**Background**

We make small geared drives and supply a large manufacturer of ready-to-fly model aircraft, which reopens our price every year. It needs a digital high-voltage RC servo to move control surfaces through a push rod. The servo must fit the trays, leads and horns that the customer already uses.

**Goals**

- At 7.4 V: 0.30 N m at stall, and 45 degrees in 0.082 s.
- 0.10 N m held steadily, about 12 N in the push rod on the longest lever.
- At least 75 degrees of travel each way.
- No more than 1.5 degrees of free play at the horn.
- No more than 6 W drawn at stall on 7.4 V.
- No damage from a surface jammed for one minute under power.
- A horn in the box for 0.8 mm push rod wire, with levers from 5 to 7.5 mm.
- A works cost of 14 euros at most, at 30,000 a year.

**Constraints**

- Tray cut-out 23.5 x 12.5 mm, reachable from both faces, with 1.7 mm screws on a 28 x 7 mm pattern.
- Height over everything, horn and its screw included: 39 mm at most.
- Mass with horn: 18 g at most.
- Output spline 3.9 mm across with 25 teeth, tapped M2.
- Supply 6 to 7.4 V, and 8.4 V from a fresh pack. The lead has three wires at 1.5 mm pitch and must be replaceable without opening the case. Commands are 1 to 2 ms pulses or a serial bus.
- Damp air, dust and engine vibration.
- Our smallest gear hob is module 0.3. Final assembly is by hand, with one soldering stop per servo.

## Design

### A narrow window for the gear ratio

At 7.4 V, 6 W allows 0.8 A. A bought brushed motor of 10 x 8 x 12 mm gives 2 mN m at that current and runs at 21,000 rpm.

- Torque, at an assumed 75% efficiency: 0.30 / (0.002 x 0.75) = 200 : 1 at least.
- Speed, with about 6 ms to run up: 45 degrees in 0.076 s is 99 rpm, so 21,000 / 99 = 212 : 1 at most.

Four stages of 9:41, 10:44, 11:32 and 8:28 teeth give 204 : 1.

At stall the outer horn hole, at 8.3 mm, sees 0.30 / 0.0083 = 36 N. The last gear mesh sees 0.30 N m / 3.95 mm base radius = 76 N.

### What fits a 23 x 12 mm case

Walls of 1 mm leave a room of 21 x 10 mm.

| Choice | Taken | Rejected, and why |
|---|---|---|
| Gear axes | Two, 5.35 mm apart, plus the motor's. Length: 5 + 5.35 + 4 + 4.45 = 18.8 mm | One axis per gear: 5 + 3 x 5.35 + 4 + 4.45 = 29.5 mm, longer than the room |
| Motor | Brushed, iron core | Coreless or brushless: quicker to start, but the dearer motor or its extra electronics works against 14 euros |
| Gears | Wheel and pinion in one steel moulding | Hobbed parts pressed together: at module 0.3 a 41-tooth wheel is about 12.6 mm across, in a 10 mm room |
| Middle of the case | Aluminium | Plastic: cheaper, but it shuts the motor's heat in |
| Upper output bearing | Two ball bearings, one on the other | Plain bush: 0.1 x 101 N x 2 mm = 20 mN m of friction, 7% of the torque, where 2% is spare. One ball bearing: over its rating at stall on levers under 7 mm |
| Lower output bearing | Bronze bush | Another ball bearing: it would save only 0.1 x 54 N x 0.75 mm = 4 mN m |
| Board | Flat under motor and sensor | Beside the motor: the 10.16 mm motor seat leaves 0.92 mm a side |

The case has three layers of 5.6, 11.5 and 10.4 mm, held by four long screws from below.

### Gears stacked on a pin and on the output's own stem

The first and third gears run on a 1 mm hardened pin. The second runs loose on the output gear's 1.89 mm stem. The two on the pin share 0.1 mm of end float, and the second has 0.1 mm of its own under the output gear. Overlapping wheels stay 0.2 mm apart when the float is used up.

Torque grows along the train, at about 93% a mesh: 2, 8.5, 35, 94 and 306 mN m. Face widths follow it: 0.8, 1.1, 1.5 and 2.7 mm. All pinions have positive profile shift against undercut.

At the pitch point the last flanks see √(28.1 N/mm x 113 GPa / (π x 0.293 mm)) = 1,860 MPa at stall. Low on the pinion, where one pair of teeth carries alone, the radius is 0.227 mm and the stress 2,110 MPa. Case-hardened steel takes that for moments only. At a third of the load the two are 1,070 and 1,220 MPa.

The pin bends with at most 57.2 N x 1.95 mm / 0.098 mm³ = 1,140 MPa, which calls for hardened bearing steel.

### Holding the output shaft

Two ball bearings (4 x 7 x 2 mm each) stand one on the other. The middle of the pair is 12.1 mm above that of the bush (1.5 x 4 x 2 mm).

- Ball bearings: with the rod at the outer hole they see 36 x 19.25 / 12.1 + 76 x 6.95 / 12.1 = 101 N. At the inner hole, 4.3 mm, the rod pulls 70 N. One bearing alone, 11.1 mm above the bush, would then see 70 x 17.25 / 11.1 + 76 x 6.95 / 11.1 = 156 N, against a static rating of 115 N. The second lifts the horn by 2 mm, and the pair sees 70 x 19.25 / 12.1 + 76 x 6.95 / 12.1 = 155 N, or 155 x 8.4 / 7.4 = 176 N from a fresh pack, against 2 x 115 = 230 N. How evenly the two share it must still be tested: neither may take more than 115 / 155 = 74%, or 115 / 176 = 65% from a fresh pack.
- Bush: 21.4 + 32.3 = 54 N, or 41.4 + 32.3 = 74 N at the inner hole. That is 74 / (1.5 x 2) = 25 MPa on the bronze, which must still be checked. Its top face also takes any push on the horn.
- Stem under the output wheel: 74 N x 5.6 mm / 0.663 mm³ = 625 MPa, which must still be checked too.

Output torque goes from the wheel up to the spline, so the stem carries bending but no drive torque.

### Seats that keep the play small

Free play depends on moulded seats. Deck and top case are therefore PBT-GF30, which does not swell in damp air as nylon does. Lips on the deck fit the top case with 0.01 mm a side and line up both ends of the pin and of the output shaft. One core forms the bearing and pin seats in the top case. Bores have 0.01 mm of running play.

### Sensing, stops and heat

A hollow-shaft potentiometer grips a flat on the stem's end. Its rotor floats, so it takes no shaft load. Its 220 degree track covers the 200 degrees between the hard stops. The controller stops at 90 degrees each way, 10 short of the lug's wall.

The motor is bonded into a bored aluminium seat. After 2 s of stall the controller cuts the current to 0.3 A: 0.3² x 9.25 ohm = 0.83 W.

### Pieces and processes

| Piece | Material | Process and what it asks |
|---|---|---|
| Top case, bottom case, deck | PBT-GF30 | Injection moulded in two-plate moulds: draft on the deep walls of both cases, no undercuts |
| Middle case | Aluminium 6063-T6 | Sawn from a hollow extrusion, milled from both ends only, anodised |
| Three compound gears | 16MnCr5 | Metal injection moulded round a core pin, reamed, case-hardened |
| Motor pinion | 16MnCr5 | Metal injection moulded with a D-bore, case-hardened |
| Output gear | 16MnCr5 | Metal injection moulded, tapped, ground soft, hardened, finish-ground |
| Horn | PA6-GF30 | Injection moulded; a splined core forms the socket |
| Board | FR4, four layers, 0.8 mm | Etched, placed, reflowed |
| Film under the motor | PET, 0.1 mm | Die-cut from adhesive tape |

At 30,000 sets a year the moulds carry details that would otherwise be extra parts: stops, keys, lips and bosses.

Motor, potentiometer, ball bearings, bush, pin, socket and screws are bought.

### No loose wires

Motor tags and potentiometer legs go straight through the board, so final assembly has five joints at one soldering stop. The socket is soldered on beforehand, when the board is built. Two dogs on the middle case enter notches in the board and take the plug's forces. Five ribs in the bottom case nip the board against its seats.

### Assembly and service

1. Fit bush, pin and potentiometer to the deck, and lay it in the middle case.
2. Bond the motor in from below.
3. Set the board on its rails and solder it.
4. Grease and stack the three gears. A collar on the deck holds the second until the output stem comes down through it.
5. Fit output gear, top case, bottom case, four screws and horn.

All gears but the motor pinion can be changed after removing the horn and four screws. The motor is glued and soldered, so a worn one means a new middle assembly.

### Check against the brief

| Target | Verdict |
|---|---|
| 0.30 N m | To be tested; 0.306 worked out, only 2% spare, and the bush's friction of 4 to 6 mN m can take nearly all of that. If the test falls short, the ratio must rise, to 212 : 1 at most |
| 45 degrees in 0.082 s | To be tested; 0.079 s worked out without load |
| 0.10 N m steady | To be tested for heat and wear |
| 75 degrees each way | Met: 90 |
| Play 1.5 degrees | To be tested; estimated at just under 1 with the seats as drawn. With seats and bores at their upper limits the last mesh alone has 0.02 / 4.2 mm + 0.092 / 3.95 mm = 1.6 degrees, and the others add to it: a miss, so those limits must be narrowed before release |
| 6 W | To be tested; 5.9 W on the motor's rating plus 0.07 W for logic, nothing spare |
| One-minute jam | To be tested |
| Horn | Met in size: levers 4.3 to 8.3 mm, 1 mm holes. Load to be tested: at stall the shortest lever puts 155 N on two ball bearings that are rated at 230 N together |
| 14 euros | Not costed; brushed motor and extruded middle serve it, the second ball bearing adds to it. Parts, moulding and labour must be added up before release |
| Tray | Met from below, horn off: the top case is 23 x 12 mm, and the tabs have 2 mm holes at 28 x 7 mm. The servo can't go in from above, where the socket stands 1.6 mm proud and makes 24.6 mm |
| Height 39 mm | Met: 36.9 |
| Mass 18 g | To be weighed; the pieces add up to 17.6 g, which leaves 0.4 g for the board's components, solder, glue and grease |
| Spline, M2 thread, lead | Met: 3.9 mm with 25 teeth, M2, and a three-pin socket at 1.5 mm pitch that is reached from outside |
| Supply and commands | To be tested; a stall at 8.4 V puts up to 176 N on the two ball bearings, of 230 N |
| Damp, dust, vibration | To be tested; there are no seals. If damp or dust gets in, the shaft, the socket and both case seams need them |
| Hob and soldering limits | Met: every gear is moulded, so none needs the hob; five joints at one stop |

Two weak spots remain. At stall on the short levers the output's support is unproven: the ball bearings must share the load well, and bush and stem see 25 and 625 MPa, or 8.4 / 7.4 times that from a fresh pack. The stem must be worked out with its 0.15 mm root fillet as a notch, and the bush held against its maker's rating; if it falls short, the stem must be made thicker, or the bush longer. The mesh centres also depend on core pins trimmed after the first shots and gauged in every lot.

design.py (build123d, millimetres) builds the pieces and their assembly, and ends with product, the parts list, where each made piece names the folder of its shop programs. Its other words: bodies: what moves as one, the first standing still; joins: how the copies of a body hold; joints: a tree, each at 0 in the pose drawn; couples: gears, screws, belts and cables; cables: drawn only; order: each copy with the way it comes from, and how far; show: about six seconds of the product at work; yearly: how many are made in a year; spec: the ratings, loads, sizes and flows of such a product; drives: what moves each axis; tools: tool points with their payload; tolerances: datums, sizes and fits that matter, by piece. Part 1 of 2:

FILE: design.py
"""Digital high-voltage micro servo: 23 x 12 x 27.5 mm, 17.6 g, 0.30 N m and 0.082 s for 45 degrees at 7.4 V."""

import math
from collections import namedtuple

from build123d import *


# Case, in three layers
LENGTH, WIDTH, CORNER_R = 23, 12, 0.8
BOTTOM_H, MIDDLE_H, TOP_H = 5.6, 11.5, 10.4
SEAM = BOTTOM_H + MIDDLE_H  # the top of the middle case: top case, deck and gears are measured from here
WALL, DRAFT, LEAD_IN, INSIDE_R = 1, 0.5, 0.3, 0.3
ROOM_L, ROOM_W = LENGTH - 2 * WALL, WIDTH - 2 * WALL
LIP_H, LIP_T, LIP_PLAY = 0.8, 0.8, 0.01  # the deck's lips are snug in the top case, and so line up the seats of both

# Case screws, thread-forming 1.4 x 20, from below
SCREW_X, SCREW_Y = 10.1, 4.6
SCREW_D, SCREW_L, SCREW_PITCH, SCREW_THREAD_L = 1.4, 20, 0.45, 6
SCREW_HEAD_D, SCREW_HEAD_H, SCREW_RIM_H = 2.5, 0.8, 0.65
SCREW_HOLE_D, PILOT_D, PILOT_DEPTH, BOSS_R = 1.6, 1.2, 7.6, 1.55
SCREWS = [(i * SCREW_X, j * SCREW_Y) for i in (1, -1) for j in (1, -1)]

# Gear train, 20 degree involutes; each stage is a pinion and the wheel that it drives, 204 : 1 in all
# The teeth are finer than a hob's, so wheel and pinion are one steel moulding instead of brass on steel
# The backlash comes off the wheels. With the running plays it is under 1 degree at the output.
# The plays open a mesh by 0.015 at most, which leaves a contact ratio of 1.18 at least.
# The two wheels that carry most have a fillet at the foot of each flank, below the path of the pinion's tip.
Teeth = namedtuple("Teeth", "module count shift tip_d backlash root_fillet", defaults=[0, 0])
PINION_1, WHEEL_1 = Teeth(0.2, 9, 0.5, 2.34), Teeth(0.2, 41, -0.5, 8.4, 0.04)
PINION_2, WHEEL_2 = Teeth(0.2, 10, 0.45, 2.54), Teeth(0.2, 44, -0.69, 8.9, 0.04)
PINION_3, WHEEL_3 = Teeth(0.25, 11, 0.75, 3.55), Teeth(0.25, 32, -0.85, 8.08, 0.025, 0.18)
PINION_4, WHEEL_4 = Teeth(0.3, 8, 0.55, 3.23), Teeth(0.3, 28, -0.71, 8.54, 0.02, 0.2)
PRESSURE_ANGLE = 20
OUTPUT_X, CENTRES = 6, 5.35
PIN_X = OUTPUT_X - CENTRES
MOTOR_X = PIN_X - PINION_1.module * (PINION_1.count + WHEEL_1.count) / 2
PIN_D, PIN_L, PIN_PRESS = 1, 12, 0.01  # pressed into the deck, a push fit in the top case, and shut in between the two
RUNNING_PLAY, BORE_LEAD, GEAR_LEAD = 0.01, 0.1, 0.05  # greased bores
WHEEL_1_B, WHEEL_2_B, WHEEL_3_B, WHEEL_4_B = 0.8, 1.1, 1.5, 2.7  # face widths
THRUST_D, THRUST_H = 2.6, 0.2  # the deck's pad under the first gear
# The gears stand on their thrust faces. Wheels that overlap stay WHEEL_GAP apart when the lower one has used all its float;
# the second gear has its own float and the output's.
END_FLOAT, WHEEL_GAP = 0.1, 0.2
GEAR_1_Z = THRUST_H
GEAR_2_Z = GEAR_1_Z + WHEEL_1_B + END_FLOAT + WHEEL_GAP
GEAR_3_Z = GEAR_2_Z + WHEEL_2_B + 2 * END_FLOAT + WHEEL_GAP
OUTPUT_Z = GEAR_3_Z + WHEEL_3_B + END_FLOAT + WHEEL_GAP
STOP_Z = OUTPUT_Z + WHEEL_4_B + END_FLOAT + WHEEL_GAP  # underside of the stop wall and of the pin's seat in the top case
GEAR_1_H = GEAR_3_Z - GEAR_1_Z
GEAR_2_H = OUTPUT_Z - END_FLOAT - GEAR_2_Z
GEAR_3_H = STOP_Z - END_FLOAT - GEAR_3_Z
MOTOR_PINION_H, MOTOR_PINION_Z, BOND_PLAY = 1.5, -0.1, 0.02  # slid on the shaft's flat with retaining compound
TRAVEL, STOP_ANGLE = 90, 100  # each way from the centre: the most that the controller goes, and the hard stops
POSE = -1

# Top case
TAB_SPAN, TAB_W, TAB_Z, TAB_T, TAB_R = 33, 11.4, 3.1, 2.5, 0.8
MOUNT_X, MOUNT_Y, MOUNT_D, SLOT_W = 28, 7, 2, 2  # hole pattern of a micro servo tray, for 1.7 mm tapping screws
END_H, LONG_SLOPE_X, SHORT_SLOPE_X = 8.8, -4.5, 8.4
EDGE_R, SOFT_R = 0.4, 0.2
PAD_X, PAD_W, PAD_R, PAD_EDGE_R, PAD_DRAFT = -10, 10.3, 0.5, 0.3, 18
TOWER_D, TOWER_H, TOWER_RIM_R, TOWER_DRAFT, FOOT_R = 10.7, 14, 1, 2, 0.25
LOBE_D, LOBE_H, PIP_D, PIP_H = 6.1, 11.8, 2.8, 12.3
ROOF = 1.2
CEILING = TOP_H - ROOF
RIB_XS, RIB_T, RIB_Y = (-4.5, 3.3), 0.9, 4.1  # ribs that hold the deck down
PIN_BOSS_D, PIN_SEAT_TOP = 2.6, 11
LUG_ROOM_D, STOP_WALL_D, STOP_WALL_BORE, TOWER_BORE = 9.3, 9.6, 7.1, 5.3

# Output bearings, MR74, one on the other; a single one would be over its rating at stall on the short levers
BEARINGS, BEARING_BORE, BEARING_D, BEARING_B = 2, 4, 7, 2
INNER_RING_D, OUTER_RING_BORE, RING_GAP = 4.9, 6.1, 0.05
SEAT_PLAY, JOURNAL_PRESS, JOURNAL_LEAD = 0.01, 0.006, 0.04  # slide fit in the top case, journal m5
BEARING_Z = CEILING - END_FLOAT
BEARING_ZS = [BEARING_Z + k * BEARING_B for k in range(BEARINGS)]

# Lower output bearing in the deck, sintered bush ISO 2795; its top face takes a push on the horn
GUIDE_BORE, GUIDE_D, GUIDE_L, GUIDE_PRESS = 1.5, 4, 2, 0.03

# Output gear; its stem carries the second gear, runs in the guide bush and turns the potentiometer
SPLINE_D, SPLINE_ROOT_D, SPLINE_TEETH, SPLINE_L = 3.9, 3.4, 25, 3.8  # micro servo spline 3.9 x 25
OUTPUT_H = 12.8
SHOULDER_Z = BEARING_Z - OUTPUT_Z
COLLAR_D = 4.8
LUG_ANGLE, LUG_H, LUG_R = 26, 1.7, 4.45
GEAR_2_BORE, STEM_ROOT_R, STEM_FLAT = 1.9, 0.15, 0.45  # the flat is measured from the axis
STEM_D, SPIGOT_D = GEAR_2_BORE - RUNNING_PLAY, GUIDE_BORE - RUNNING_PLAY
THREAD_D, THREAD_PITCH, THREAD_DEPTH, TAP_DRILL_DEPTH, DRILL_POINT = 2, 0.4, 3.9, 4.7, 118  # M2

# Horn, with two long and two short arms, and its screw, ISO 7045 M2 x 4
HORN_SPAN, SHORT_SPAN, ARM_W, ARM_T, ARM_END_R = 19.6, 17.8, 4.1, 1.3, 1.8
HUB_D, HORN_H, HUB_DRAFT, ARM_ROOT_R = 6.9, 4.5, 1, 1.6
HORN_WEB = 0.8
SPLINE_PLAY, SPLINE_GRIP = 0.02, 0.04  # the socket tapers: free at its mouth, tight at its floor
HEAD_SEAT_D, HEAD_SEAT_DEPTH = 4.4, 0.7
HORN_SOCKET = HORN_H - HEAD_SEAT_DEPTH - HORN_WEB
HORN_HOLE_D = 2.2
LINK_D, LINK_PITCH, LINK_EDGE, LONG_LINKS, SHORT_LINKS = 1, 2, 1.5, 3, 2  # for push rod wire of 0.8 to 1 mm
HORN_Z = SEAM + OUTPUT_Z + OUTPUT_H - HORN_SOCKET
HORN_SCREW_L, HORN_HEAD_D, HORN_HEAD_H, HORN_RIM_H = 4, 4, 1.6, 0.7

# Gear deck
DECK_T, DECK_PLAY, DECK_CORNER_R = 1.2, 0.1, 1.1
DECK_LIPS = [(-6.5, 2.4), (6, 3.4)]  # middle and length of the lips on each side
END_LIP_L, KEY_T, KEY_L, KEY_H, KEY_PLAY = 3.6, 1, 5, 0.8, 0.2
OUTER_KEY_L = 3  # stands between the round corners of the middle case's hollow
PILOT_PLAY = 0.02  # the pilots of motor and potentiometer
GUIDE_BOSS_D, GUIDE_FLOOR = 6, 1
CRADLE_BORE, CRADLE_D, CRADLE_DEPTH, CRADLE_PLAY = 4.2, 5.8, 0.3, 0.1  # the second gear lies on this collar, in a groove
SPRUE_X, SPRUE_D, SPRUE_DRAFT, SPRUE_H = -8, 1.6, 2, GEAR_2_Z + CRADLE_DEPTH  # the foot of the sprue stays on the top face, where nothing comes near it
POT_POST_D, PEG_D, PEG_H = 2.9, 1.2, 1.4  # the potentiometer's seat; both posts run into the bush's boss

# Motor, flat-sided can 10 x 8 x 12
MOTOR_D, MOTOR_FLATS, MOTOR_L, MOTOR_SHAFT_D, MOTOR_SHAFT_FLAT, ROTOR_FLOAT = 10, 8, 12, 1, 0.35, 0.05
NOSE_D, NOSE_H, TAIL_D, TAIL_H = 4, 0.7, 3.6, 0.6
TAG_Y, TAG_W, TAG_T, TAG_L = 3.2, 0.7, 0.2, 2
ARMATURE_D, ARMATURE_L, SLOT_GAP, SLOT_DEPTH, COMMUTATOR_D, AIR_GAP, END_CAP = 6.2, 7, 0.6, 1.6, 2, 0.2, 1
MOTOR_SEAT_D = MOTOR_D + 0.16  # room for the adhesive

# Potentiometer, hollow-shaft; its rotor floats in the body, so that it takes no load from the output
POT_W, POT_BACK, POT_H, POT_CORNER_R, POT_ROOM = 8.8, 5.4, 2.2, 1.1, 0.15
POT_PILOT_D, POT_PILOT_H, POT_BORE, POT_COVER = 3, 0.7, 2, 0.3
POT_FIX_X, POT_FIX_Y, POT_SCREW_L = -3.2, 2.6, 5  # a screw on one side and a peg on the other
WIPER_HUB_D, WIPER_FLOAT, WIPER_SLIT, WIPER_GRIP = 3, 0.15, 0.2, 0.02  # the hub is slit, and springs on the stem with about 2 N
POT_LEG_X, POT_LEG_PITCH, POT_LEG_W, POT_LEG_T = -5.1, 2, 0.6, 0.3  # stiff legs that reach the board
POT_DROP = GUIDE_L + GUIDE_FLOOR
POT_Z = SEAM - POT_DROP

# Middle case
VOID_L, VOID_W, VOID_R = 19.4, 8, 3  # the hollow of the extrusion
RAIL_FROM, END_RAIL_W, RAIL_PLAY = 1.5, 4, 0.1  # the rails locate the bottom case, and their ends are the board's seats
RAIL_TO = SCREW_X - BOSS_R - RAIL_PLAY
RAIL_X, RAIL_Y = ROOM_L / 2 - RAIL_PLAY, ROOM_W / 2 - RAIL_PLAY  # the faces that locate
DOG_X, DOG_L, DOG_H, DOG_PLAY = 5, 2, 0.7, 0.05  # a dog on each side rail enters a notch of the board and takes the plug's forces
DOG_W, DOG_Y = RAIL_Y - VOID_W / 2, (RAIL_Y + VOID_W / 2) / 2

# Bottom case
BOTTOM_EDGE_R, HEAD_RECESS_R, HEAD_RECESS_H = 0.3, 1.5, 0.9
LEDGE_R, LEDGE_Z, POST_R = 2.4, 2, 1.2
MOTOR_ROOM_D = MOTOR_D + 0.3  # the side walls stay clear of the can
NIP_XS, NIP_T, NIP_L, NIP = (2.5, 7.5), 0.8, 1, 0.04  # ridged ribs that the case screws press against the board, opposite its seats

# Board, film and socket
BOARD_L, BOARD_W, BOARD_T, BOARD_PLAY, BOARD_Z = 20.4, 9.5, 0.8, 0.2, 2.2
BOARD_TOP = BOARD_Z + BOARD_T
RAIL_H = BOTTOM_H - BOARD_TOP
TAG_HOLE_D, LEG_HOLE_D, POT_HOLE_D = 1, 0.7, 0.9
FILM_T, FILM_L, FILM_R, FILM_NOTCH_W = 0.1, 6.4, 1.5, 1.8
SOCKET_W, SOCKET_H, SOCKET_PROUD = 7, 3.5, 1.6
SOCKET_GROOVE_W, SOCKET_GROOVE_DEPTH, SOCKET_GROOVE_DOWN = 0.7, 0.4, 1
SOCKET_BODY_W, SOCKET_BODY_L, SOCKET_WALL, SOCKET_MOUTH, SOCKET_KEY, SOCKET_PLAY = 5.9, 3.9, 0.4, 4.4, 0.6, 0.1
LEG_X, LEG_PITCH, LEG_T, LEG_L = 7, 1.5, 0.45, 1.3  # three-pin plug of 1.5 mm pitch

# Limits of the seats and bores that set the meshes, under and over the size as drawn; the core pins are trimmed to the size as drawn
BEARING_SEAT_LIMITS, PIN_SEAT_LIMITS = [-0.045, 0.045], [-0.03, 0.03]  # top case
GUIDE_SEAT_LIMITS, PIN_FOOT_LIMITS, MOTOR_PILOT_LIMITS = [-0.035, 0.04], [-0.02, 0.04], [-0.025, 0.05]  # gear deck
GEAR_BORE_LIMITS = [-0.005, 0.012]  # once hardened

BELOW = (Align.CENTER, Align.CENTER, Align.MAX)
ABOVE = (Align.CENTER, Align.CENTER, Align.MIN)


def polar(radius, degrees):
    return radius * math.cos(math.radians(degrees)), radius * math.sin(math.radians(degrees))


def lean(height, degrees=DRAFT):
    """How far a drafted wall leans over a height."""
    return height * math.tan(math.radians(degrees))


def gear_outline(teeth):
    """Involute teeth with round roots; the first tooth points along +X."""
    module, count, shift, tip_d, backlash, root_fillet = teeth
    angle = math.radians(PRESSURE_ANGLE)
    pitch_r, tip_r = module * count / 2, tip_d / 2
    base_r, root_r = pitch_r * math.cos(angle), pitch_r - (1.25 - shift) * module
    foot_r = root_r + module / 8
    thickness = module * (math.pi / 2 + 2 * shift * math.tan(angle)) - backlash

    def half(radius):
        roll = math.acos(min(1, base_r / radius))
        return math.degrees(thickness / (2 * pitch_r) + math.tan(angle) - angle - math.tan(roll) + roll)

    start_r = max(base_r, foot_r)
    flank = [start_r + (tip_r - start_r) * share for share in (0, 0.15, 0.4, 0.7, 1)]
    if start_r - foot_r < module / 4:
        foot_r = start_r
    pitch = 360 / count
    with BuildSketch() as outline:
        with BuildLine():
            for at in (k * pitch for k in range(count)):
                for side in (-1, 1):
                    Spline(*[polar(r, at + side * half(r)) for r in flank])
                    if foot_r < start_r:
                        Line(polar(foot_r, at + side * half(foot_r)), polar(start_r, at + side * half(foot_r)))
                ThreePointArc(*[polar(tip_r, at + side * half(tip_r)) for side in (-1, 0, 1)])
                ThreePointArc(polar(foot_r, at + half(foot_r)), polar(root_r, at + pitch / 2), polar(foot_r, at + pitch - half(foot_r)))
        make_face()
        if root_fillet:
            fillet([v for v in outline.vertices() if math.hypot(v.X, v.Y) < foot_r + 0.01], root_fillet)
    return outline.sketch


def spline_outline(play=0):
    """The serration that shaft and horn share."""
    pitch = 360 / SPLINE_TEETH
    corners = [(SPLINE_D, 0.12), (SPLINE_ROOT_D, 0.38), (SPLINE_ROOT_D, 0.62), (SPLINE_D, 0.88)]
    with BuildSketch() as outline:
        Polygon(*[polar((d + play) / 2, (k + share) * pitch) for k in range(SPLINE_TEETH) for d, share in corners], align=None)
    return outline.sketch


def d_outline(d, flat):
    """The section of a shaft with a flat, which lies so far from the axis toward +X."""
    with BuildSketch() as outline:
        Circle(d / 2)
        with Locations((flat, 0)):
            Rectangle(d, d, align=(Align.MIN, Align.CENTER), mode=Mode.SUBTRACT)
    return outline.sketch


def pinion_bore_outline():
    return d_outline(MOTOR_SHAFT_D + BOND_PLAY, MOTOR_SHAFT_FLAT + BOND_PLAY / 2)


def sector(radius, half_angle):
    """A slice of a disc, to both sides of +X."""
    with BuildSketch() as outline:
        with BuildLine():
            ThreePointArc(polar(radius, -half_angle), (radius, 0), polar(radius, half_angle))
            Polyline(polar(radius, half_angle), (0, 0), polar(radius, -half_angle))
        make_face()
    return outline.sketch


def roof_outline(drop=0):
    """All that lies above the top case's deck and its two slopes, seen from the side."""
    end = LENGTH / 2
    line = [(-end, END_H), (LONG_SLOPE_X, TOP_H), (SHORT_SLOPE_X, TOP_H), (end, END_H)]
    with BuildSketch(Plane.XZ) as outline:
        Polygon(*[(x, z - drop) for x, z in line], (end, PIP_H), (-end, PIP_H), align=None)
    return outline.sketch


def roof_rim(shell, eaves):
    """The edges between a roof and its walls."""
    creases = shell.edges().filter_by(Axis.Y).group_by(Axis.Z)[-1]
    return [e for e in shell.edges() if e.bounding_box().min.Z > eaves - SOFT_R and e not in creases]


def foot_outline(radius):
    """The section of the blend between the top case's deck and a round wall that stands on it; its ends lie just inside both."""
    sunk = FOOT_R / 10
    toe, top = (radius + FOOT_R, TOP_H - sunk), (radius - sunk, TOP_H + FOOT_R)
    with BuildSketch(Plane.XZ) as outline:
        with BuildLine():
            RadiusArc(toe, top, 1.2 * FOOT_R)
            Polyline(top, (0, top[1]), (0, toe[1]), toe)
        make_face()
    return outline.sketch


def deck_outline(grow):
    """The room in the case, less the four screw bosses, grown by so much a side."""
    with BuildSketch() as outline:
        Rectangle(ROOM_L + 2 * grow, ROOM_W + 2 * grow)
        with Locations(*SCREWS):
            Circle(BOSS_R + DECK_PLAY - grow, mode=Mode.SUBTRACT)
        fillet(outline.vertices(), DECK_CORNER_R + grow)
    return outline.sketch


def pot_outline(grow=0):
    """Round toward the end of the case, square toward the motor."""
    radius, back = POT_W / 2 + grow, POT_BACK + grow
    with BuildSketch() as outline:
        with BuildLine():
            ThreePointArc((0, -radius), (radius, 0), (0, radius))
            Polyline((0, radius), (-back, radius), (-back, -radius), (0, -radius))
        make_face()
        fillet(outline.vertices().group_by(Axis.X)[0], POT_CORNER_R + grow)
    return outline.sketch


def groove_outline():
    """The ring under the second gear that takes the deck's collar."""
    with BuildSketch() as outline:
        Circle(CRADLE_D / 2 + CRADLE_PLAY)
        Circle(CRADLE_BORE / 2 - CRADLE_PLAY, mode=Mode.SUBTRACT)
    return outline.sketch


def cross_outline(length, width, inset):
    """A rectangle less the bottom case's four corner posts, which it clears by inset."""
    post_x, post_y = SCREW_X - BOSS_R - inset, SCREW_Y - BOSS_R - inset
    with BuildSketch() as outline:
        Rectangle(2 * post_x, width)
        Rectangle(length, 2 * post_y)
        fillet([v for v in outline.vertices() if abs(v.X) < post_x + 0.01 and abs(v.Y) < post_y + 0.01], POST_R + inset)
    return outline.sketch


def board_outline():
    """With a notch in each side for the dogs of the middle case."""
    with BuildSketch() as outline:
        add(cross_outline(BOARD_L, BOARD_W, BOARD_PLAY))
        with Locations((DOG_X, 0)), GridLocations(0, VOID_W + DOG_L, 1, 2):
            RectangleRounded(DOG_L + 2 * DOG_PLAY, DOG_L + 2 * DOG_PLAY, DOG_W / 2 + DOG_PLAY, mode=Mode.SUBTRACT)
    return outline.sketch


def film_outline():
    with BuildSketch() as outline:
        RectangleRounded(FILM_L, BOARD_W, FILM_R)
        with GridLocations(0, BOARD_W, 1, 2):
            SlotCenterToCenter(BOARD_W - 2 * TAG_Y, FILM_NOTCH_W, rotation=90, mode=Mode.SUBTRACT)
    return outline.sketch


def make_top_skin():
    """The outside of the top case: shell, label pad, tabs, and tower, lobe and pip with the blends at their feet."""
    with BuildPart() as pad:
        foot = lean(TOP_H - END_H, PAD_DRAFT)
        with BuildSketch(Plane.XY.offset(END_H)):
            with Locations((PAD_X - foot, 0)):
                RectangleRounded(-PAD_X, PAD_W + 2 * foot, PAD_R + foot, align=(Align.MIN, Align.CENTER))
        extrude(amount=TOP_H - END_H, taper=PAD_DRAFT)
        fillet(pad.edges().group_by(Axis.Z)[-1], PAD_EDGE_R)
    with BuildPart() as tabs:
        with BuildSketch(Plane.XY.offset(TAB_Z)):
            RectangleRounded(TAB_SPAN, TAB_W, TAB_R)
            with GridLocations(TAB_SPAN, 0, 2, 1):
                SlotCenterToCenter(TAB_SPAN - MOUNT_X, SLOT_W, mode=Mode.SUBTRACT)
        extrude(amount=TAB_T, taper=DRAFT)
        fillet([e for e in tabs.edges() if e.bounding_box().size.Z > TAB_T / 2 and abs(e.center().X) > TAB_SPAN / 2 - 0.1 and abs(e.center().Y) < SLOT_W], EDGE_R)
        fillet(tabs.edges().group_by(Axis.Z)[-1], SOFT_R)
        with Locations((0, 0, TAB_Z + TAB_T)), GridLocations(MOUNT_X, MOUNT_Y, 2, 2):
            Hole(MOUNT_D / 2)
    with BuildPart() as tower:
        with BuildSketch(Plane.XY.offset(STOP_Z)):
            with Locations((OUTPUT_X, 0)):
                Circle(TOWER_D / 2)
        extrude(amount=TOWER_H - STOP_Z, taper=TOWER_DRAFT)
        fillet(tower.edges().group_by(Axis.Z)[-1], TOWER_RIM_R)
    with BuildPart() as lobe:
        with BuildSketch(Plane.XY.offset(CEILING)):
            with Locations((PIN_X, 0)):
                Circle(LOBE_D / 2)
        extrude(amount=LOBE_H - CEILING, taper=DRAFT)
        fillet(lobe.edges().group_by(Axis.Z)[-1], SOFT_R)
        with Locations((PIN_X, 0, LOBE_H)):
            Cylinder(PIP_D / 2, PIP_H - LOBE_H, align=ABOVE)
        fillet(lobe.edges().group_by(Axis.Z)[-1], SOFT_R)
    with BuildPart() as feet:
        for x, radius in ((OUTPUT_X, TOWER_D / 2 - lean(TOP_H - STOP_Z, TOWER_DRAFT)), (PIN_X, LOBE_D / 2 - lean(ROOF))):
            revolve(Pos(x, 0) * foot_outline(radius), Axis((x, 0, 0), (0, 0, 1)))
        split(bisect_by=Plane.YZ.offset(SHORT_SLOPE_X - FOOT_R), keep=Keep.BOTTOM)
    with BuildPart() as skin:
        with BuildSketch(Plane.XY.offset(TAB_Z)) as plan:
            RectangleRounded(LENGTH, WIDTH, CORNER_R)
        extrude(amount=LOBE_H - TAB_Z, taper=DRAFT)
        extrude(plan.sketch, amount=-TAB_Z, taper=DRAFT)
        extrude(roof_outline(), amount=WIDTH, both=True, mode=Mode.SUBTRACT)
        fillet(roof_rim(skin, END_H), EDGE_R)
        add([pad.part, tabs.part, tower.part, lobe.part, feet.part])
    return skin.part


def make_top_case():
    with BuildPart() as room:
        with BuildSketch():
            RectangleRounded(ROOM_L, ROOM_W, CORNER_R)
        extrude(amount=TOP_H, taper=DRAFT)
        extrude(roof_outline(ROOF), amount=WIDTH, both=True, mode=Mode.SUBTRACT)
        fillet(roof_rim(room, END_H - ROOF), INSIDE_R)
        # Hollow under the label pad, and room for the second gear and the stop lug
        with Locations(((PAD_X + WALL + LONG_SLOPE_X) / 2, 0, CEILING)):
            Box(LONG_SLOPE_X - PAD_X - WALL, 2 * RIB_Y, CEILING - STOP_Z + ROOF, align=BELOW)
        with Locations((OUTPUT_X, 0)):
            Cone(LUG_ROOM_D / 2, LUG_ROOM_D / 2 - lean(CEILING), CEILING, align=ABOVE)
        # Screw bosses and ribs, standing on the roof
        with BuildSketch():
            with Locations(*SCREWS):
                Circle(BOSS_R)
            with Locations(*[(x, side * ROOM_W / 2) for x in RIB_XS for side in (1, -1)]):
                Rectangle(RIB_T, ROOM_W - 2 * RIB_Y)
        extrude(amount=TOP_H, taper=-DRAFT, mode=Mode.SUBTRACT)
        # The stop wall runs from side to side round the bearing, and takes in the pin's boss
        with BuildSketch(Plane.XY.offset(STOP_Z)):
            with Locations((RIB_XS[1], 0)):
                Rectangle(OUTPUT_X - RIB_XS[1], WIDTH, align=(Align.MIN, Align.CENTER))
            with Locations((PIN_X, 0)):
                Circle(PIN_BOSS_D / 2)
            with Locations((OUTPUT_X, 0)):
                Circle(STOP_WALL_D / 2)
                add(sector(WIDTH, STOP_ANGLE + LUG_ANGLE / 2), mode=Mode.SUBTRACT)
                Circle(STOP_WALL_BORE / 2, mode=Mode.SUBTRACT)
        extrude(amount=TOP_H - STOP_Z, mode=Mode.SUBTRACT)
        # The bearings' way in: a lead-in on the stop wall and one on their seat; then their shoulder, and the shaft's way out
        way_r, seat_r, seat_h = STOP_WALL_BORE / 2, (BEARING_D + SEAT_PLAY) / 2, BEARINGS * BEARING_B
        with Locations((OUTPUT_X, 0, STOP_Z)):
            Cone(way_r + LEAD_IN, way_r, LEAD_IN, align=ABOVE)
        with BuildSketch(Plane.XZ):
            with Locations((OUTPUT_X, CEILING)):
                Polygon((0, 0), (way_r, 0), (seat_r, SOFT_R), (seat_r, seat_h), (TOWER_BORE / 2, seat_h), (TOWER_BORE / 2, TOP_H), (0, TOP_H), align=None)
        revolve(axis=Axis((OUTPUT_X, 0, 0), (0, 0, 1)))
    with BuildPart() as case:
        add(make_top_skin())
        add(room.part, mode=Mode.SUBTRACT)
        with Locations((PIN_X, 0, STOP_Z)):
            Cylinder(PIN_D / 2, PIN_SEAT_TOP - STOP_Z, align=ABOVE, mode=Mode.SUBTRACT)
            Cone(PIN_D / 2 + LEAD_IN, PIN_D / 2, LEAD_IN, align=ABOVE, mode=Mode.SUBTRACT)
        with Locations(*SCREWS):
            Cylinder(PILOT_D / 2, PILOT_DEPTH, align=ABOVE, mode=Mode.SUBTRACT)
            Cone(SCREW_HOLE_D / 2, PILOT_D / 2, LEAD_IN, align=ABOVE, mode=Mode.SUBTRACT)
    return case.part


def make_middle_case():
    with BuildPart() as case:
        with BuildSketch():
            RectangleRounded(LENGTH, WIDTH, CORNER_R)
        extrude(amount=MIDDLE_H)
        # Three rails reach down into the bottom case, as far as the board
        with Locations(((RAIL_FROM + RAIL_TO) / 2, 0)):
            Box(RAIL_TO - RAIL_FROM, 2 * RAIL_Y, RAIL_H, align=BELOW)
        with Locations((-RAIL_X, 0)):
            Box(RAIL_X - RAIL_TO, END_RAIL_W, RAIL_H, align=(Align.MIN, Align.CENTER, Align.MAX))
        with BuildSketch(Plane.XY.offset(-RAIL_H)):
            RectangleRounded(VOID_L, VOID_W, VOID_R)
        extrude(amount=MIDDLE_H + RAIL_H, mode=Mode.SUBTRACT)
        with BuildSketch(Plane.XY.offset(-RAIL_H)):
            with Locations((DOG_X, DOG_Y), (DOG_X, -DOG_Y)):
                SlotOverall(DOG_L, DOG_W)
        extrude(amount=-DOG_H)
        chamfer(case.edges().group_by(Axis.Z)[0], SOFT_R)
        # Motor seat, rebate for the deck, pocket for the potentiometer
        with Locations((MOTOR_X, 0)):
            Cylinder(MOTOR_SEAT_D / 2, MIDDLE_H, align=ABOVE, mode=Mode.SUBTRACT)
            Cone(MOTOR_SEAT_D / 2 + LEAD_IN, MOTOR_SEAT_D / 2 - LEAD_IN, 2 * LEAD_IN, align=ABOVE, mode=Mode.SUBTRACT)
        extrude(Pos(0, 0, MIDDLE_H) * deck_outline(DECK_PLAY), amount=-DECK_T, mode=Mode.SUBTRACT)
        chamfer(case.faces().sort_by(Axis.Z)[-1].inner_wires()[0].edges(), LEAD_IN)
        extrude(Pos(OUTPUT_X, 0, MIDDLE_H) * pot_outline(POT_ROOM), amount=-POT_DROP - POT_H - POT_ROOM, mode=Mode.SUBTRACT)
        with Locations((0, 0, MIDDLE_H)), Locations(*SCREWS):
            Hole(SCREW_HOLE_D / 2)
    return case.part


def make_bottom_skin():
    """The outside of the bottom case, with a recess under each corner for a screw head."""
    with BuildPart() as skin:
        with BuildSketch(Plane.XY.offset(BOTTOM_H)):
            RectangleRounded(LENGTH, WIDTH, CORNER_R)
        extrude(amount=-BOTTOM_H, taper=DRAFT)
        fillet(skin.edges().group_by(Axis.Z)[0], BOTTOM_EDGE_R)
        with BuildSketch():
            with GridLocations(2 * (SCREW_X + HEAD_RECESS_R), 2 * (SCREW_Y + HEAD_RECESS_R), 2, 2):
                RectangleRounded(4 * HEAD_RECESS_R, 4 * HEAD_RECESS_R, HEAD_RECESS_R)
        extrude(amount=HEAD_RECESS_H, mode=Mode.SUBTRACT)
    return skin.part


def make_bottom_case():
    with BuildPart() as room:
        extrude(Pos(0, 0, BOTTOM_H) * cross_outline(ROOM_L, ROOM_W, 0), amount=WALL - BOTTOM_H, taper=DRAFT)
        fillet(room.edges().group_by(Axis.Z)[0], INSIDE_R)
        extrude(Pos(0, 0, BOTTOM_H) * cross_outline(ROOM_L + 2 * LEAD_IN, ROOM_W + 2 * LEAD_IN, -LEAD_IN), amount=-1.5 * LEAD_IN, taper=45)
        # Room for the motor's rear end, down to the board
        with BuildSketch(Plane.XY.offset(BOTTOM_H)):
            with Locations((MOTOR_X, 0)):
                Circle(MOTOR_ROOM_D / 2)
        extrude(amount=BOARD_TOP - BOTTOM_H, taper=DRAFT)
        # Ledges over the recesses of the screw heads
        with Locations(*SCREWS):
            Cylinder(LEDGE_R, LEDGE_Z, align=ABOVE, mode=Mode.SUBTRACT)
        # Notch for the socket, between two posts
        with BuildSketch(Plane.YZ.offset(SCREW_X)):
            half, sill = SCREW_Y - BOSS_R, BOARD_TOP - SOCKET_PLAY
            foot = lean(BOTTOM_H - sill)
            Polygon((foot - half, sill), (half - foot, sill), (half, BOTTOM_H), (-half, BOTTOM_H), align=None)
        extrude(amount=2 * WALL)
    with BuildPart() as rib:
        with BuildSketch(Plane.XZ):
            Polygon((-NIP_T / 2, WALL / 2), (NIP_T / 2, WALL / 2), (NIP_T / 2, LEDGE_Z), (0, BOARD_Z + NIP), (-NIP_T / 2, LEDGE_Z), align=None)
        extrude(amount=NIP_L)
    with BuildPart() as case:
        add(make_bottom_skin())
        add(room.part, mode=Mode.SUBTRACT)
        # Ribs that nip the board: two on each side wall, one on the motor's end wall
        sides = [Location((x, side * ROOM_W / 2, 0), (0, 0, 90 - 90 * side)) for x in NIP_XS for side in (1, -1)]
        with Locations(*sides, Location((-ROOM_L / 2, 0, 0), (0, 0, 90))):
            add(rib.part)
        with Locations((0, 0, BOTTOM_H)), Locations(*SCREWS):
            Hole(SCREW_HOLE_D / 2)
    return case.part


def make_gear_deck():
    """Its top face is z = 0."""
    lip_x, lip_y = (ROOM_L - LIP_T) / 2 - LIP_PLAY, (ROOM_W - LIP_T) / 2 - LIP_PLAY
    screw, peg = (OUTPUT_X + POT_FIX_X, POT_FIX_Y), (OUTPUT_X + POT_FIX_X, -POT_FIX_Y)
    with BuildPart() as cradle:
        with BuildSketch():
            with Locations((OUTPUT_X, 0)):
                Circle(CRADLE_D / 2)
                Circle(CRADLE_BORE / 2, mode=Mode.SUBTRACT)
            with Locations((PIN_X, 0)):
                Circle(WHEEL_1.tip_d / 2 + WHEEL_GAP, mode=Mode.SUBTRACT)
        extrude(amount=GEAR_2_Z + CRADLE_DEPTH)
        chamfer(cradle.edges().group_by(Axis.Z)[-1], BORE_LEAD)
    with BuildPart() as deck:
        extrude(deck_outline(0), amount=-DECK_T)
        # Lips that locate the top case
        with BuildSketch():
            for x, length in DECK_LIPS:
                with Locations((x, lip_y), (x, -lip_y)):
                    Rectangle(length, LIP_T)
            with Locations((lip_x, 0), (-lip_x, 0)):
                Rectangle(LIP_T, END_LIP_L)
        extrude(amount=LIP_H)
        chamfer([e for e in deck.edges().group_by(Axis.Z)[-1] if abs(e.center().X) > lip_x + 0.1 or abs(e.center().Y) > lip_y + 0.1], LEAD_IN)
        # Keys on both flats of the motor; the wider one is the floor of the pin's seat
        flat = (MOTOR_FLATS + KEY_PLAY) / 2
        with BuildSketch(Plane.XY.offset(-DECK_T)):
            with Locations((MOTOR_X - flat, 0)):
                Rectangle(KEY_T, OUTER_KEY_L, align=(Align.MAX, Align.CENTER))
            with Locations((MOTOR_X + flat, 0)):
                Rectangle(2 * (PIN_X - MOTOR_X - flat), KEY_L, align=(Align.MIN, Align.CENTER))
        extrude(amount=-KEY_H)
        # Thrust faces of the first and second gears
        with Locations((PIN_X, 0)):
            Cylinder(THRUST_D / 2, THRUST_H, align=ABOVE)
        add(cradle.part)
        # Foot of the sprue, cut off level with the collar
        with Locations((SPRUE_X, 0)):
            Cone(SPRUE_D / 2 + lean(SPRUE_H, SPRUE_DRAFT), SPRUE_D / 2, SPRUE_H, align=ABOVE)
        # The guide bush's boss and two posts carry the potentiometer
        with BuildSketch(Plane.XY.offset(-DECK_T)):
            for place, d in (((OUTPUT_X, 0), GUIDE_BOSS_D), (screw, POT_POST_D), (peg, POT_POST_D)):
                with Locations(place):
                    Circle(d / 2)
        extrude(amount=DECK_T - POT_DROP)
        with Locations((*peg, -POT_DROP)):
            Cylinder(PEG_D / 2, PEG_H, align=BELOW)
        chamfer(deck.edges().group_by(Axis.Z)[0], SOFT_R)
        # Seats from above: gear pin and guide bush
        with Locations((PIN_X, 0, THRUST_H)):
            CounterSinkHole((PIN_D - PIN_PRESS) / 2, PIN_D / 2 + BORE_LEAD, THRUST_H + DECK_T, 60)
        with Locations((OUTPUT_X, 0)):
            Cylinder(GUIDE_D / 2, GUIDE_L, align=BELOW, mode=Mode.SUBTRACT)
            Cone(GUIDE_D / 2, CRADLE_BORE / 2, SOFT_R, align=BELOW, mode=Mode.SUBTRACT)
        # Seats from below: the pilots of motor and potentiometer, and the screw's hole
        for place, d, depth in (((MOTOR_X, 0), NOSE_D + PILOT_PLAY, DECK_T), ((OUTPUT_X, 0), POT_PILOT_D + PILOT_PLAY, POT_DROP), (screw, PILOT_D, POT_DROP)):
            with Locations((*place, -depth)):
                Cylinder(d / 2, depth, align=ABOVE, mode=Mode.SUBTRACT)
                Cone(d / 2 + SOFT_R, d / 2, LEAD_IN, align=ABOVE, mode=Mode.SUBTRACT)
    return deck.part


def compound_gear(wheel, wheel_b, pinion, height, bore_d):
    """A wheel with the next stage's pinion on top of it, in one piece."""
    with BuildPart() as gear:
        extrude(gear_outline(wheel), amount=wheel_b)
        extrude(Pos(0, 0, wheel_b) * gear_outline(pinion), amount=height - wheel_b)
        with Locations(Rot(180, 0, 0)):
            CounterSinkHole(bore_d / 2, bore_d / 2 + BORE_LEAD, height, 90)
    return gear.part


def make_first_gear():
    return compound_gear(WHEEL_1, WHEEL_1_B, PINION_2, GEAR_1_H, PIN_D + RUNNING_PLAY)


def make_second_gear():
    """The groove underneath holds it in place on the deck's collar until the output's stem comes through from above."""
    with BuildPart() as gear:
        add(compound_gear(WHEEL_2, WHEEL_2_B, PINION_3, GEAR_2_H, GEAR_2_BORE))
        extrude(groove_outline(), amount=CRADLE_DEPTH, mode=Mode.SUBTRACT)
        with Locations((0, 0, GEAR_2_H)):
            Cone(GEAR_2_BORE / 2, GEAR_2_BORE / 2 + BORE_LEAD, BORE_LEAD, align=BELOW, mode=Mode.SUBTRACT)
    return gear.part


def make_third_gear():
    return compound_gear(WHEEL_3, WHEEL_3_B, PINION_4, GEAR_3_H, PIN_D + RUNNING_PLAY)


def make_motor_pinion():
    with BuildPart() as pinion:
        extrude(gear_outline(PINION_1), amount=MOTOR_PINION_H)
        extrude(pinion_bore_outline(), amount=MOTOR_PINION_H, mode=Mode.SUBTRACT)
        chamfer(pinion.faces().sort_by(Axis.Z)[0].inner_wires()[0].edges(), GEAR_LEAD)
    return pinion.part


def make_output_gear():
    journal_r, spline_z = (BEARING_BORE + JOURNAL_PRESS) / 2, OUTPUT_H - SPLINE_L
    with BuildPart() as gear:
        extrude(gear_outline(WHEEL_4), amount=WHEEL_4_B)
        # Stem: its shoulder stands on the guide bush, and its flatted end lies in the potentiometer
        Cylinder(STEM_D / 2, OUTPUT_Z, align=BELOW)
        fillet(gear.faces().filter_by(Plane.XY).filter_by_position(Axis.Z, -SOFT_R, SOFT_R)[0].inner_wires()[0].edges(), STEM_ROOT_R)
        Cylinder(SPIGOT_D / 2, OUTPUT_Z + POT_DROP + POT_H, align=BELOW)
        with Locations((STEM_FLAT, 0, -OUTPUT_Z - POT_DROP)):
            Box(SPIGOT_D, SPIGOT_D, POT_H, align=(Align.MIN, Align.CENTER, Align.MAX), mode=Mode.SUBTRACT)
        chamfer(gear.edges().group_by(Axis.Z)[0], SOFT_R)
        # Stop lug, collar and bearing journal
        extrude(Pos(0, 0, WHEEL_4_B) * sector(LUG_R, LUG_ANGLE / 2), amount=LUG_H)
        with BuildSketch(Plane.XZ):
            Polygon((0, WHEEL_4_B), (COLLAR_D / 2, WHEEL_4_B), (COLLAR_D / 2, SHOULDER_Z), (journal_r, SHOULDER_Z), (journal_r, spline_z - LEAD_IN), (journal_r - JOURNAL_LEAD, spline_z), (0, spline_z), align=None)
        revolve(axis=Axis.Z)
        # Spline with its lead-in
        extrude(Pos(0, 0, spline_z) * spline_outline(), amount=SPLINE_L)
        with BuildSketch(Plane.XZ):
            Polygon((SPLINE_D / 2 - LEAD_IN, OUTPUT_H), (SPLINE_D / 2 + LEAD_IN, OUTPUT_H - 2 * LEAD_IN), (SPLINE_D / 2 + LEAD_IN, OUTPUT_H), align=None)
        revolve(axis=Axis.Z, mode=Mode.SUBTRACT)
        # Tapped hole for the horn screw
        drill_r = (THREAD_D - THREAD_PITCH) / 2
        with Locations((0, 0, OUTPUT_H)):
            Hole(THREAD_D / 2, THREAD_DEPTH)
            Hole(drill_r, TAP_DRILL_DEPTH)
        with Locations((0, 0, OUTPUT_H - TAP_DRILL_DEPTH)):
            Cone(0, drill_r, lean(drill_r, 90 - DRILL_POINT / 2), align=BELOW, mode=Mode.SUBTRACT)
    return gear.part


def make_guide_bush():
    with BuildPart() as bush:
        Cylinder((GUIDE_D + GUIDE_PRESS) / 2, GUIDE_L, align=ABOVE)
        chamfer(bush.edges().filter_by(GeomType.CIRCLE), BORE_LEAD)
        with Locations((0, 0, GUIDE_L)):
            CounterSinkHole(GUIDE_BORE / 2, GUIDE_BORE / 2 + GEAR_LEAD, GUIDE_L, 90)
    return bush.part


def make_horn():
    arm_z = HORN_H - ARM_T
    with BuildPart() as horn:
        with BuildSketch(Plane.XY.offset(arm_z)) as plan:
            RectangleRounded(HORN_SPAN, ARM_W, ARM_END_R)
            RectangleRounded(ARM_W, SHORT_SPAN, ARM_END_R)
            fillet(plan.vertices().group_by(SortBy.DISTANCE, tol_digits=3)[0], ARM_ROOT_R)
        extrude(amount=ARM_T)
        fillet(horn.edges().group_by(Axis.Z)[-1], SOFT_R)
        with BuildSketch(Plane.XY.offset(arm_z)):
            Circle(HUB_D / 2)
        extrude(amount=-arm_z, taper=HUB_DRAFT)
        fillet(horn.edges().group_by(Axis.Z)[0], SOFT_R)
        loft([spline_outline(SPLINE_PLAY), Pos(0, 0, HORN_SOCKET) * spline_outline(-SPLINE_GRIP)], ruled=True, mode=Mode.SUBTRACT)
        Cone(SPLINE_D / 2 + BORE_LEAD, SPLINE_ROOT_D / 2 - BORE_LEAD, 2 * LEAD_IN, align=ABOVE, mode=Mode.SUBTRACT)
        with Locations((0, 0, HORN_H)):
            CounterBoreHole(HORN_HOLE_D / 2, HEAD_SEAT_D / 2, HEAD_SEAT_DEPTH)
            for span, count, turn in ((HORN_SPAN, LONG_LINKS, 0), (SHORT_SPAN, SHORT_LINKS, 90)):
                for k in range(count):
                    with PolarLocations(span / 2 - LINK_EDGE - k * LINK_PITCH, 2, turn):
                        Hole(LINK_D / 2)
    return horn.part


def make_control_board():
    with BuildPart() as board:
        extrude(board_outline(), amount=BOARD_T)
        with Locations((MOTOR_X, 0)), GridLocations(0, 2 * TAG_Y, 1, 2):
            Hole(TAG_HOLE_D / 2)
        with Locations((OUTPUT_X + POT_LEG_X, 0)), GridLocations(0, POT_LEG_PITCH, 1, 3):
            Hole(POT_HOLE_D / 2)
        with Locations((LEG_X, 0)), GridLocations(0, LEG_PITCH, 1, 3):
            Hole(LEG_HOLE_D / 2)
    return board.part


def make_insulating_film():
    with BuildPart() as film:
        extrude(film_outline(), amount=FILM_T)
    return film.part


def make_motor_can():
    """Its front face is z = 0."""
    with BuildPart() as can:
        with BuildSketch():
            Circle(MOTOR_D / 2)
            Rectangle(MOTOR_FLATS, 2 * MOTOR_D, mode=Mode.INTERSECT)
        extrude(amount=-MOTOR_L)
        chamfer(can.edges().group_by(Axis.Z)[-1], LEAD_IN)
        Cylinder(NOSE_D / 2, NOSE_H, align=ABOVE)
        with Locations((0, 0, -MOTOR_L)):
            Cylinder(TAIL_D / 2, TAIL_H, align=BELOW)
            with GridLocations(0, 2 * TAG_Y, 1, 2):
                Box(TAG_W, TAG_T, TAG_L, align=BELOW)
        with Locations((0, 0, NOSE_H)):
            Hole((MOTOR_SHAFT_D + RUNNING_PLAY) / 2, NOSE_H + MOTOR_L)
        with Locations((0, 0, -END_CAP)):
            Cylinder(ARMATURE_D / 2 + AIR_GAP, MOTOR_L - 2 * END_CAP, align=BELOW, mode=Mode.SUBTRACT)
    return can.part


def make_motor_rotor():
    with BuildPart() as rotor:
        with BuildSketch(Plane.XY.offset(-END_CAP - 2 * AIR_GAP)):
            Circle(ARMATURE_D / 2)
            with PolarLocations(ARMATURE_D / 2, 3):
                Rectangle(2 * SLOT_DEPTH, SLOT_GAP, mode=Mode.SUBTRACT)
        extrude(amount=-ARMATURE_L)
        with Locations((0, 0, END_CAP + AIR_GAP - MOTOR_L)):
            Cylinder(COMMUTATOR_D / 2, ARMATURE_L, align=ABOVE)
        with Locations((0, 0, ROTOR_FLOAT - MOTOR_L)):
            Cylinder(MOTOR_SHAFT_D / 2, MOTOR_L - ROTOR_FLOAT + DECK_T + MOTOR_PINION_Z, align=ABOVE)
        # The pinion sits on the flat, against its end
        extrude(Pos(0, 0, DECK_T + MOTOR_PINION_Z) * d_outline(MOTOR_SHAFT_D, MOTOR_SHAFT_FLAT), amount=MOTOR_PINION_H)
        chamfer(rotor.edges().group_by(Axis.Z)[-1], BORE_LEAD)
    return rotor.part


def make_potentiometer():
    """Its top face is z = 0. Its legs stand out of the board as far as the socket's."""
    with BuildPart() as body:
        extrude(pot_outline(), amount=-POT_H)
        Cylinder(POT_PILOT_D / 2, POT_PILOT_H, align=ABOVE)
        chamfer(body.edges().group_by(Axis.Z)[-1], SOFT_R)
        for place, d in (((0, 0), POT_BORE), ((POT_FIX_X, POT_FIX_Y), SCREW_HOLE_D), ((POT_FIX_X, -POT_FIX_Y), PEG_D + PILOT_PLAY)):
            with Locations((*place, POT_PILOT_H)):
                Hole(d / 2)
        with Locations((0, 0, -POT_COVER)):
            Cylinder(WIPER_HUB_D / 2 + WIPER_FLOAT, POT_H - 2 * POT_COVER, align=BELOW, mode=Mode.SUBTRACT)
        with Locations((POT_LEG_X, 0, -POT_H)), GridLocations(0, POT_LEG_PITCH, 1, 3):
            Box(POT_LEG_T, POT_LEG_W, POT_Z - POT_H - BOARD_TOP + LEG_L, align=BELOW)
        chamfer(body.edges().group_by(Axis.Z)[0].filter_by(Axis.X), SOFT_R)
    return body.part


def make_potentiometer_rotor():
    """The hub that carries the wiper; the origin is the potentiometer's."""
    with BuildPart() as hub:
        with BuildSketch(Plane.XY.offset(-POT_COVER - WIPER_FLOAT)):
            Circle(WIPER_HUB_D / 2)
            add(d_outline(SPIGOT_D - WIPER_GRIP, STEM_FLAT - WIPER_GRIP / 2), mode=Mode.SUBTRACT)
            Rectangle(WIPER_HUB_D, WIPER_SLIT, align=(Align.MAX, Align.CENTER), mode=Mode.SUBTRACT)
        extrude(amount=2 * (POT_COVER + WIPER_FLOAT) - POT_H)
    return hub.part


def make_socket():
    """The origin is on the board, at the middle leg; the mouth faces +X."""
    top, face = BOTTOM_H - BOARD_TOP, LENGTH / 2 - LEG_X
    body_h = top - SOCKET_PLAY
    forward = (Align.MIN, Align.CENTER, Align.CENTER)
    with BuildPart() as socket:
        with Locations((face - SOCKET_BODY_L, 0, body_h / 2)):
            Box(SOCKET_BODY_L + SOCKET_PLAY, SOCKET_BODY_W, body_h, align=forward)
        with BuildSketch(Plane.YZ.offset(face + SOCKET_PLAY)):
            with Locations((0, top - SOCKET_H / 2)):
                RectangleRounded(SOCKET_W, SOCKET_H, SOFT_R)
            with Locations((0, top - SOCKET_GROOVE_DOWN)), GridLocations(SOCKET_W, 0, 2, 1):
                Rectangle(2 * SOCKET_GROOVE_DEPTH, SOCKET_GROOVE_W, mode=Mode.SUBTRACT)
        extrude(amount=SOCKET_PROUD - SOCKET_PLAY)
        # The mouth has one corner cut off, so that the plug goes in one way only
        with BuildSketch(Plane.YZ.offset(face + SOCKET_PROUD)) as mouth:
            with Locations((0, body_h / 2)):
                Rectangle(SOCKET_BODY_W - 2 * SOCKET_WALL, body_h - 2 * SOCKET_WALL)
            chamfer(mouth.vertices().group_by(Axis.Y)[-1].sort_by(Axis.X)[-1], SOCKET_KEY)
        extrude(amount=-SOCKET_MOUTH, mode=Mode.SUBTRACT)
        with GridLocations(0, LEG_PITCH, 1, 3):
            with Locations((-LEG_T / 2, 0, body_h / 2)):
                Box(face + SOCKET_PROUD - SOCKET_WALL, LEG_T, LEG_T, align=forward)
            with Locations((0, 0, -LEG_L)):
                Box(LEG_T, LEG_T, LEG_L + body_h / 2, align=ABOVE)
    return socket.part


def make_bearing_inner():
    with BuildPart() as ring:
        Cylinder(INNER_RING_D / 2, BEARING_B, align=ABOVE)
        Hole(BEARING_BORE / 2)
    return ring.part


def make_bearing_outer():
    with BuildPart() as ring:
        Cylinder(BEARING_D / 2, BEARING_B, align=ABOVE)
        chamfer(ring.edges().filter_by(GeomType.CIRCLE), BORE_LEAD)
        Hole(OUTER_RING_BORE / 2)
        with Locations((0, 0, BEARING_B / 2)):
            Cylinder(OUTER_RING_BORE / 2, BEARING_B - 2 * LEAD_IN)
        Hole(INNER_RING_D / 2 + RING_GAP)
    return ring.part


def make_gear_pin():
    with BuildPart() as pin:
        Cylinder(PIN_D / 2, PIN_L, align=ABOVE)
        chamfer(pin.edges().filter_by(GeomType.CIRCLE), BORE_LEAD)
    return pin.part


def pan_screw(d, length, head_d, head_h, rim_h):
    """A pan head with a cross recess; the shank points to -Z."""
    with BuildPart() as screw:
        with BuildSketch(Plane.XZ):
            with BuildLine():
                Polyline((0, head_h), (0, -length), (0.38 * d, -length), (d / 2, 0.12 * d - length), (d / 2, 0), (head_d / 2, 0), (head_d / 2, rim_h))
                TangentArc((0, head_h), (head_d / 2, rim_h), tangent=(1, 0))
            make_face()
        revolve(axis=Axis.Z)
        for plane in (Plane.XZ, Plane.YZ):
            with BuildSketch(plane):
                Polygon((-0.08 * head_d, 0.25 * head_h), (0.08 * head_d, 0.25 * head_h), (0.3 * head_d, head_h), (-0.3 * head_d, head_h), align=None)
            extrude(amount=0.06 * head_d, both=True, mode=Mode.SUBTRACT)
    return screw.part


def make_case_screw():
    return pan_screw(SCREW_D, SCREW_L, SCREW_HEAD_D, SCREW_HEAD_H, SCREW_RIM_H)


def make_potentiometer_screw():
    return pan_screw(SCREW_D, POT_SCREW_L, SCREW_HEAD_D, SCREW_HEAD_H, SCREW_RIM_H)


def make_horn_screw():
    return pan_screw(THREAD_D, HORN_SCREW_L, HORN_HEAD_D, HORN_HEAD_H, HORN_RIM_H)


def meshed(wheel, wheel_turn, pinion, toward):
    """The turn of a pinion that stands in the direction toward from its wheel, with a tooth in the wheel's gap."""
    return toward + 180 - (180 - wheel.count * (toward - wheel_turn)) / pinion.count

GEAR_3_TURN = meshed(WHEEL_4, POSE, PINION_4, 180)
GEAR_2_TURN = meshed(WHEEL_3, GEAR_3_TURN, PINION_3, 0)
GEAR_1_TURN = meshed(WHEEL_2, GEAR_2_TURN, PINION_2, 180)
MOTOR_TURN = meshed(WHEEL_1, GEAR_1_TURN, PINION_1, 180)
UNDER_DECK = SEAM - DECK_T

if __name__ == "__main__":
    case_screw = make_case_screw()
    bearing_inner = make_bearing_inner()
    bearing_outer = make_bearing_outer()
    assembly = Compound(children=[
        Location((0, 0, BOTTOM_H)) * make_middle_case(),  # Middle case-1
        Location((0, 0, SEAM)) * make_top_case(),  # Top case-1
        Location((0, 0, 0)) * make_bottom_case(),  # Bottom case-1
        Location((0, 0, SEAM)) * make_gear_deck(),  # Gear deck-1
        Location((MOTOR_X, 0, UNDER_DECK)) * make_motor_can(),  # Motor can-1
        Location((MOTOR_X, 0, UNDER_DECK), (0, 0, MOTOR_TURN)) * make_motor_rotor(),  # Motor rotor-1
        Location((MOTOR_X, 0, SEAM + MOTOR_PINION_Z), (0, 0, MOTOR_TURN)) * make_motor_pinion(),  # Motor pinion-1
        Location((PIN_X, 0, UNDER_DECK)) * make_gear_pin(),  # Gear pin-1
        Location((PIN_X, 0, SEAM + GEAR_1_Z), (0, 0, GEAR_1_TURN)) * make_first_gear(),  # First gear-1
        Location((OUTPUT_X, 0, SEAM + GEAR_2_Z), (0, 0, GEAR_2_TURN)) * make_second_gear(),  # Second gear-1
        Location((PIN_X, 0, SEAM + GEAR_3_Z), (0, 0, GEAR_3_TURN)) * make_third_gear(),  # Third gear-1
        Location((OUTPUT_X, 0, SEAM + OUTPUT_Z), (0, 0, POSE)) * make_output_gear(),  # Output gear-1
        Location((OUTPUT_X, 0, SEAM - GUIDE_L)) * make_guide_bush(),  # Guide bush-1
        *[Location((OUTPUT_X, 0, SEAM + z)) * bearing_inner for z in BEARING_ZS],  # Bearing inner
        *[Location((OUTPUT_X, 0, SEAM + z)) * bearing_outer for z in BEARING_ZS],  # Bearing outer
        Location((OUTPUT_X, 0, POT_Z)) * make_potentiometer(),  # Potentiometer-1
        Location((OUTPUT_X, 0, POT_Z), (0, 0, POSE)) * make_potentiometer_rotor(),  # Potentiometer rotor-1
        Location((OUTPUT_X + POT_FIX_X, POT_FIX_Y, POT_Z - POT_H), (180, 0, 0)) * make_potentiometer_screw(),  # Potentiometer screw-1
        Location((0, 0, BOARD_Z)) * make_control_board(),  # Control board-1
        Location((MOTOR_X, 0, BOARD_TOP)) * make_insulating_film(),  # Insulating film-1
        Location((LEG_X, 0, BOARD_TOP)) * make_socket(),  # Socket-1
        *[Location((x, y, HEAD_RECESS_H), (180, 0, 0)) * case_screw for x, y in SCREWS],  # Case screw
        Location((OUTPUT_X, 0, HORN_Z), (0, 0, POSE)) * make_horn(),  # Horn-1
        Location((OUTPUT_X, 0, HORN_Z + HORN_H - HEAD_SEAT_DEPTH), (0, 0, 30)) * make_horn_screw(),  # Horn screw-1
    ])

UP, DOWN = [0, 0, 1], [0, 0, -1]
MOTOR = "brushed DC motor 10 x 8 x 12, three-pole, 7.4 V 0.8 A, 21000 rpm, 2 mN m at stall, flatted 1 mm shaft"
POTENTIOMETER = "hollow-shaft servo potentiometer 5 kOhm 0.05 W, 220 degrees, 9 mm, floating rotor with a 1.5 mm D-hole, board legs"
BEARING = "ball bearing MR74, 4 x 7 x 2"
GEAR_STEEL = "case-hardening steel 16MnCr5"
CASE_PLASTIC = "PBT-GF30"  # takes up no water, so the moulded seats keep their centres
REACH = polar(HORN_SPAN / 2 - LINK_EDGE, POSE)
LINK_POINT = [OUTPUT_X + REACH[0], REACH[1], HORN_Z + HORN_H - ARM_T / 2]

product = {
    "name": "Digital high-voltage micro servo",
    "yearly": 30000,
    "pieces": {
        "Top case": {"folder": "top_case", "material": CASE_PLASTIC, "finish": "black plastic"},
        "Middle case": {"folder": "middle_case", "material": "aluminium 6063-T6", "finish": "#e6e7e9 anodised aluminium"},
        "Bottom case": {"folder": "bottom_case", "material": CASE_PLASTIC, "finish": "black plastic"},
        "Gear deck": {"folder": "gear_deck", "material": CASE_PLASTIC, "finish": "black plastic"},
        "Horn": {"folder": "horn", "material": "PA6-GF30", "finish": "#f0f0ec plastic"},  # undyed, and so translucent
        "Motor pinion": {"folder": "motor_pinion", "material": GEAR_STEEL, "finish": "steel"},
        "First gear": {"folder": "first_gear", "material": GEAR_STEEL, "finish": "steel"},
        "Second gear": {"folder": "second_gear", "material": GEAR_STEEL, "finish": "steel"},
        "Third gear": {"folder": "third_gear", "material": GEAR_STEEL, "finish": "steel"},
        "Output gear": {"folder": "output_gear", "material": GEAR_STEEL, "finish": "steel"},
        "Control board": {"folder": "control_board", "material": "FR4", "finish": "green plastic"},
        "Insulating film": {"folder": "insulating_film", "material": "PET", "finish": "#d8922a plastic"},
        "Motor can": {"bought": MOTOR, "material": "steel", "finish": "zinc steel", "grams": 2.9},
        "Motor rotor": {"bought": MOTOR, "material": "steel", "finish": "steel", "grams": 1.2},
        "Potentiometer": {"bought": POTENTIOMETER, "material": "PBT-GF30", "finish": "green plastic", "grams": 0.4},
        "Potentiometer rotor": {"bought": POTENTIOMETER, "material": "acetal (POM)", "finish": "white plastic", "grams": 0.03},
        "Bearing inner": {"bought": BEARING, "material": "bearing steel 100Cr6", "finish": "steel", "grams": 0.1},
        "Bearing outer": {"bought": BEARING, "material": "bearing steel 100Cr6", "finish": "steel", "grams": 0.15},
        "Guide bush": {"bought": f"oil-filled sintered bronze bush ISO 2795 {GUIDE_BORE} x {GUIDE_D} x {GUIDE_L}", "material": "sintered bronze", "finish": "bronze", "grams": 0.14},
        "Gear pin": {"bought": f"hardened and ground pin {PIN_D} h4 x {PIN_L}", "material": "bearing steel 100Cr6", "finish": "steel", "grams": 0.07},
        "Socket": {"bought": "keyed side-entry socket, 3 pins at 1.5 mm, 50 V 2 A", "material": "PA6", "finish": "white plastic", "grams": 0.15},
        "Case screw": {"bought": f"thread-forming pan head screw for plastics {SCREW_D} x {SCREW_L}, cross recess", "material": "steel", "finish": "blackened steel", "grams": 0.25,
                       "threads": [{"male": True, "d": SCREW_D, "pitch": -SCREW_PITCH, "from": [0, 0, SCREW_THREAD_L - SCREW_L], "to": [0, 0, -SCREW_L]}]},
        "Potentiometer screw": {"bought": f"thread-forming pan head screw for plastics {SCREW_D} x {POT_SCREW_L}, cross recess", "material": "steel", "finish": "blackened steel", "grams": 0.08,
                                "threads": [{"male": True, "d": SCREW_D, "pitch": -SCREW_PITCH, "from": [0, 0, 0], "to": [0, 0, -POT_SCREW_L]}]},
        "Horn screw": {"bought": f"ISO7045 M{THREAD_D}x{HORN_SCREW_L}", "finish": "chrome"},  # has a nylon locking patch on its thread
    },
    "bodies": {
        "case": ["Middle case-1"],
        "output": ["Output gear-1", "Bearing inner-1", "Bearing inner-2", "Potentiometer rotor-1", "Horn-1", "Horn screw-1"],
        "third gear": ["Third gear-1"],
        "second gear": ["Second gear-1"],
        "first gear": ["First gear-1"],
        "rotor": ["Motor rotor-1", "Motor pinion-1"],
    },
    "joins": [
        ["Motor pinion-1", "Motor rotor-1", "glue"],
        ["Motor can-1", "Middle case-1", "glue"],
        ["Bearing inner-1", "Output gear-1", "press"],
        ["Bearing inner-2", "Output gear-1", "press"],
        ["Guide bush-1", "Gear deck-1", "press"],
        ["Gear pin-1", "Gear deck-1", "press"],
        ["Potentiometer rotor-1", "Output gear-1", "press"],
        ["Motor can-1", "Control board-1", "solder"],
        ["Potentiometer-1", "Control board-1", "solder"],
        ["Socket-1", "Control board-1", "solder"],
        ["Insulating film-1", "Control board-1", "glue"],
    ],
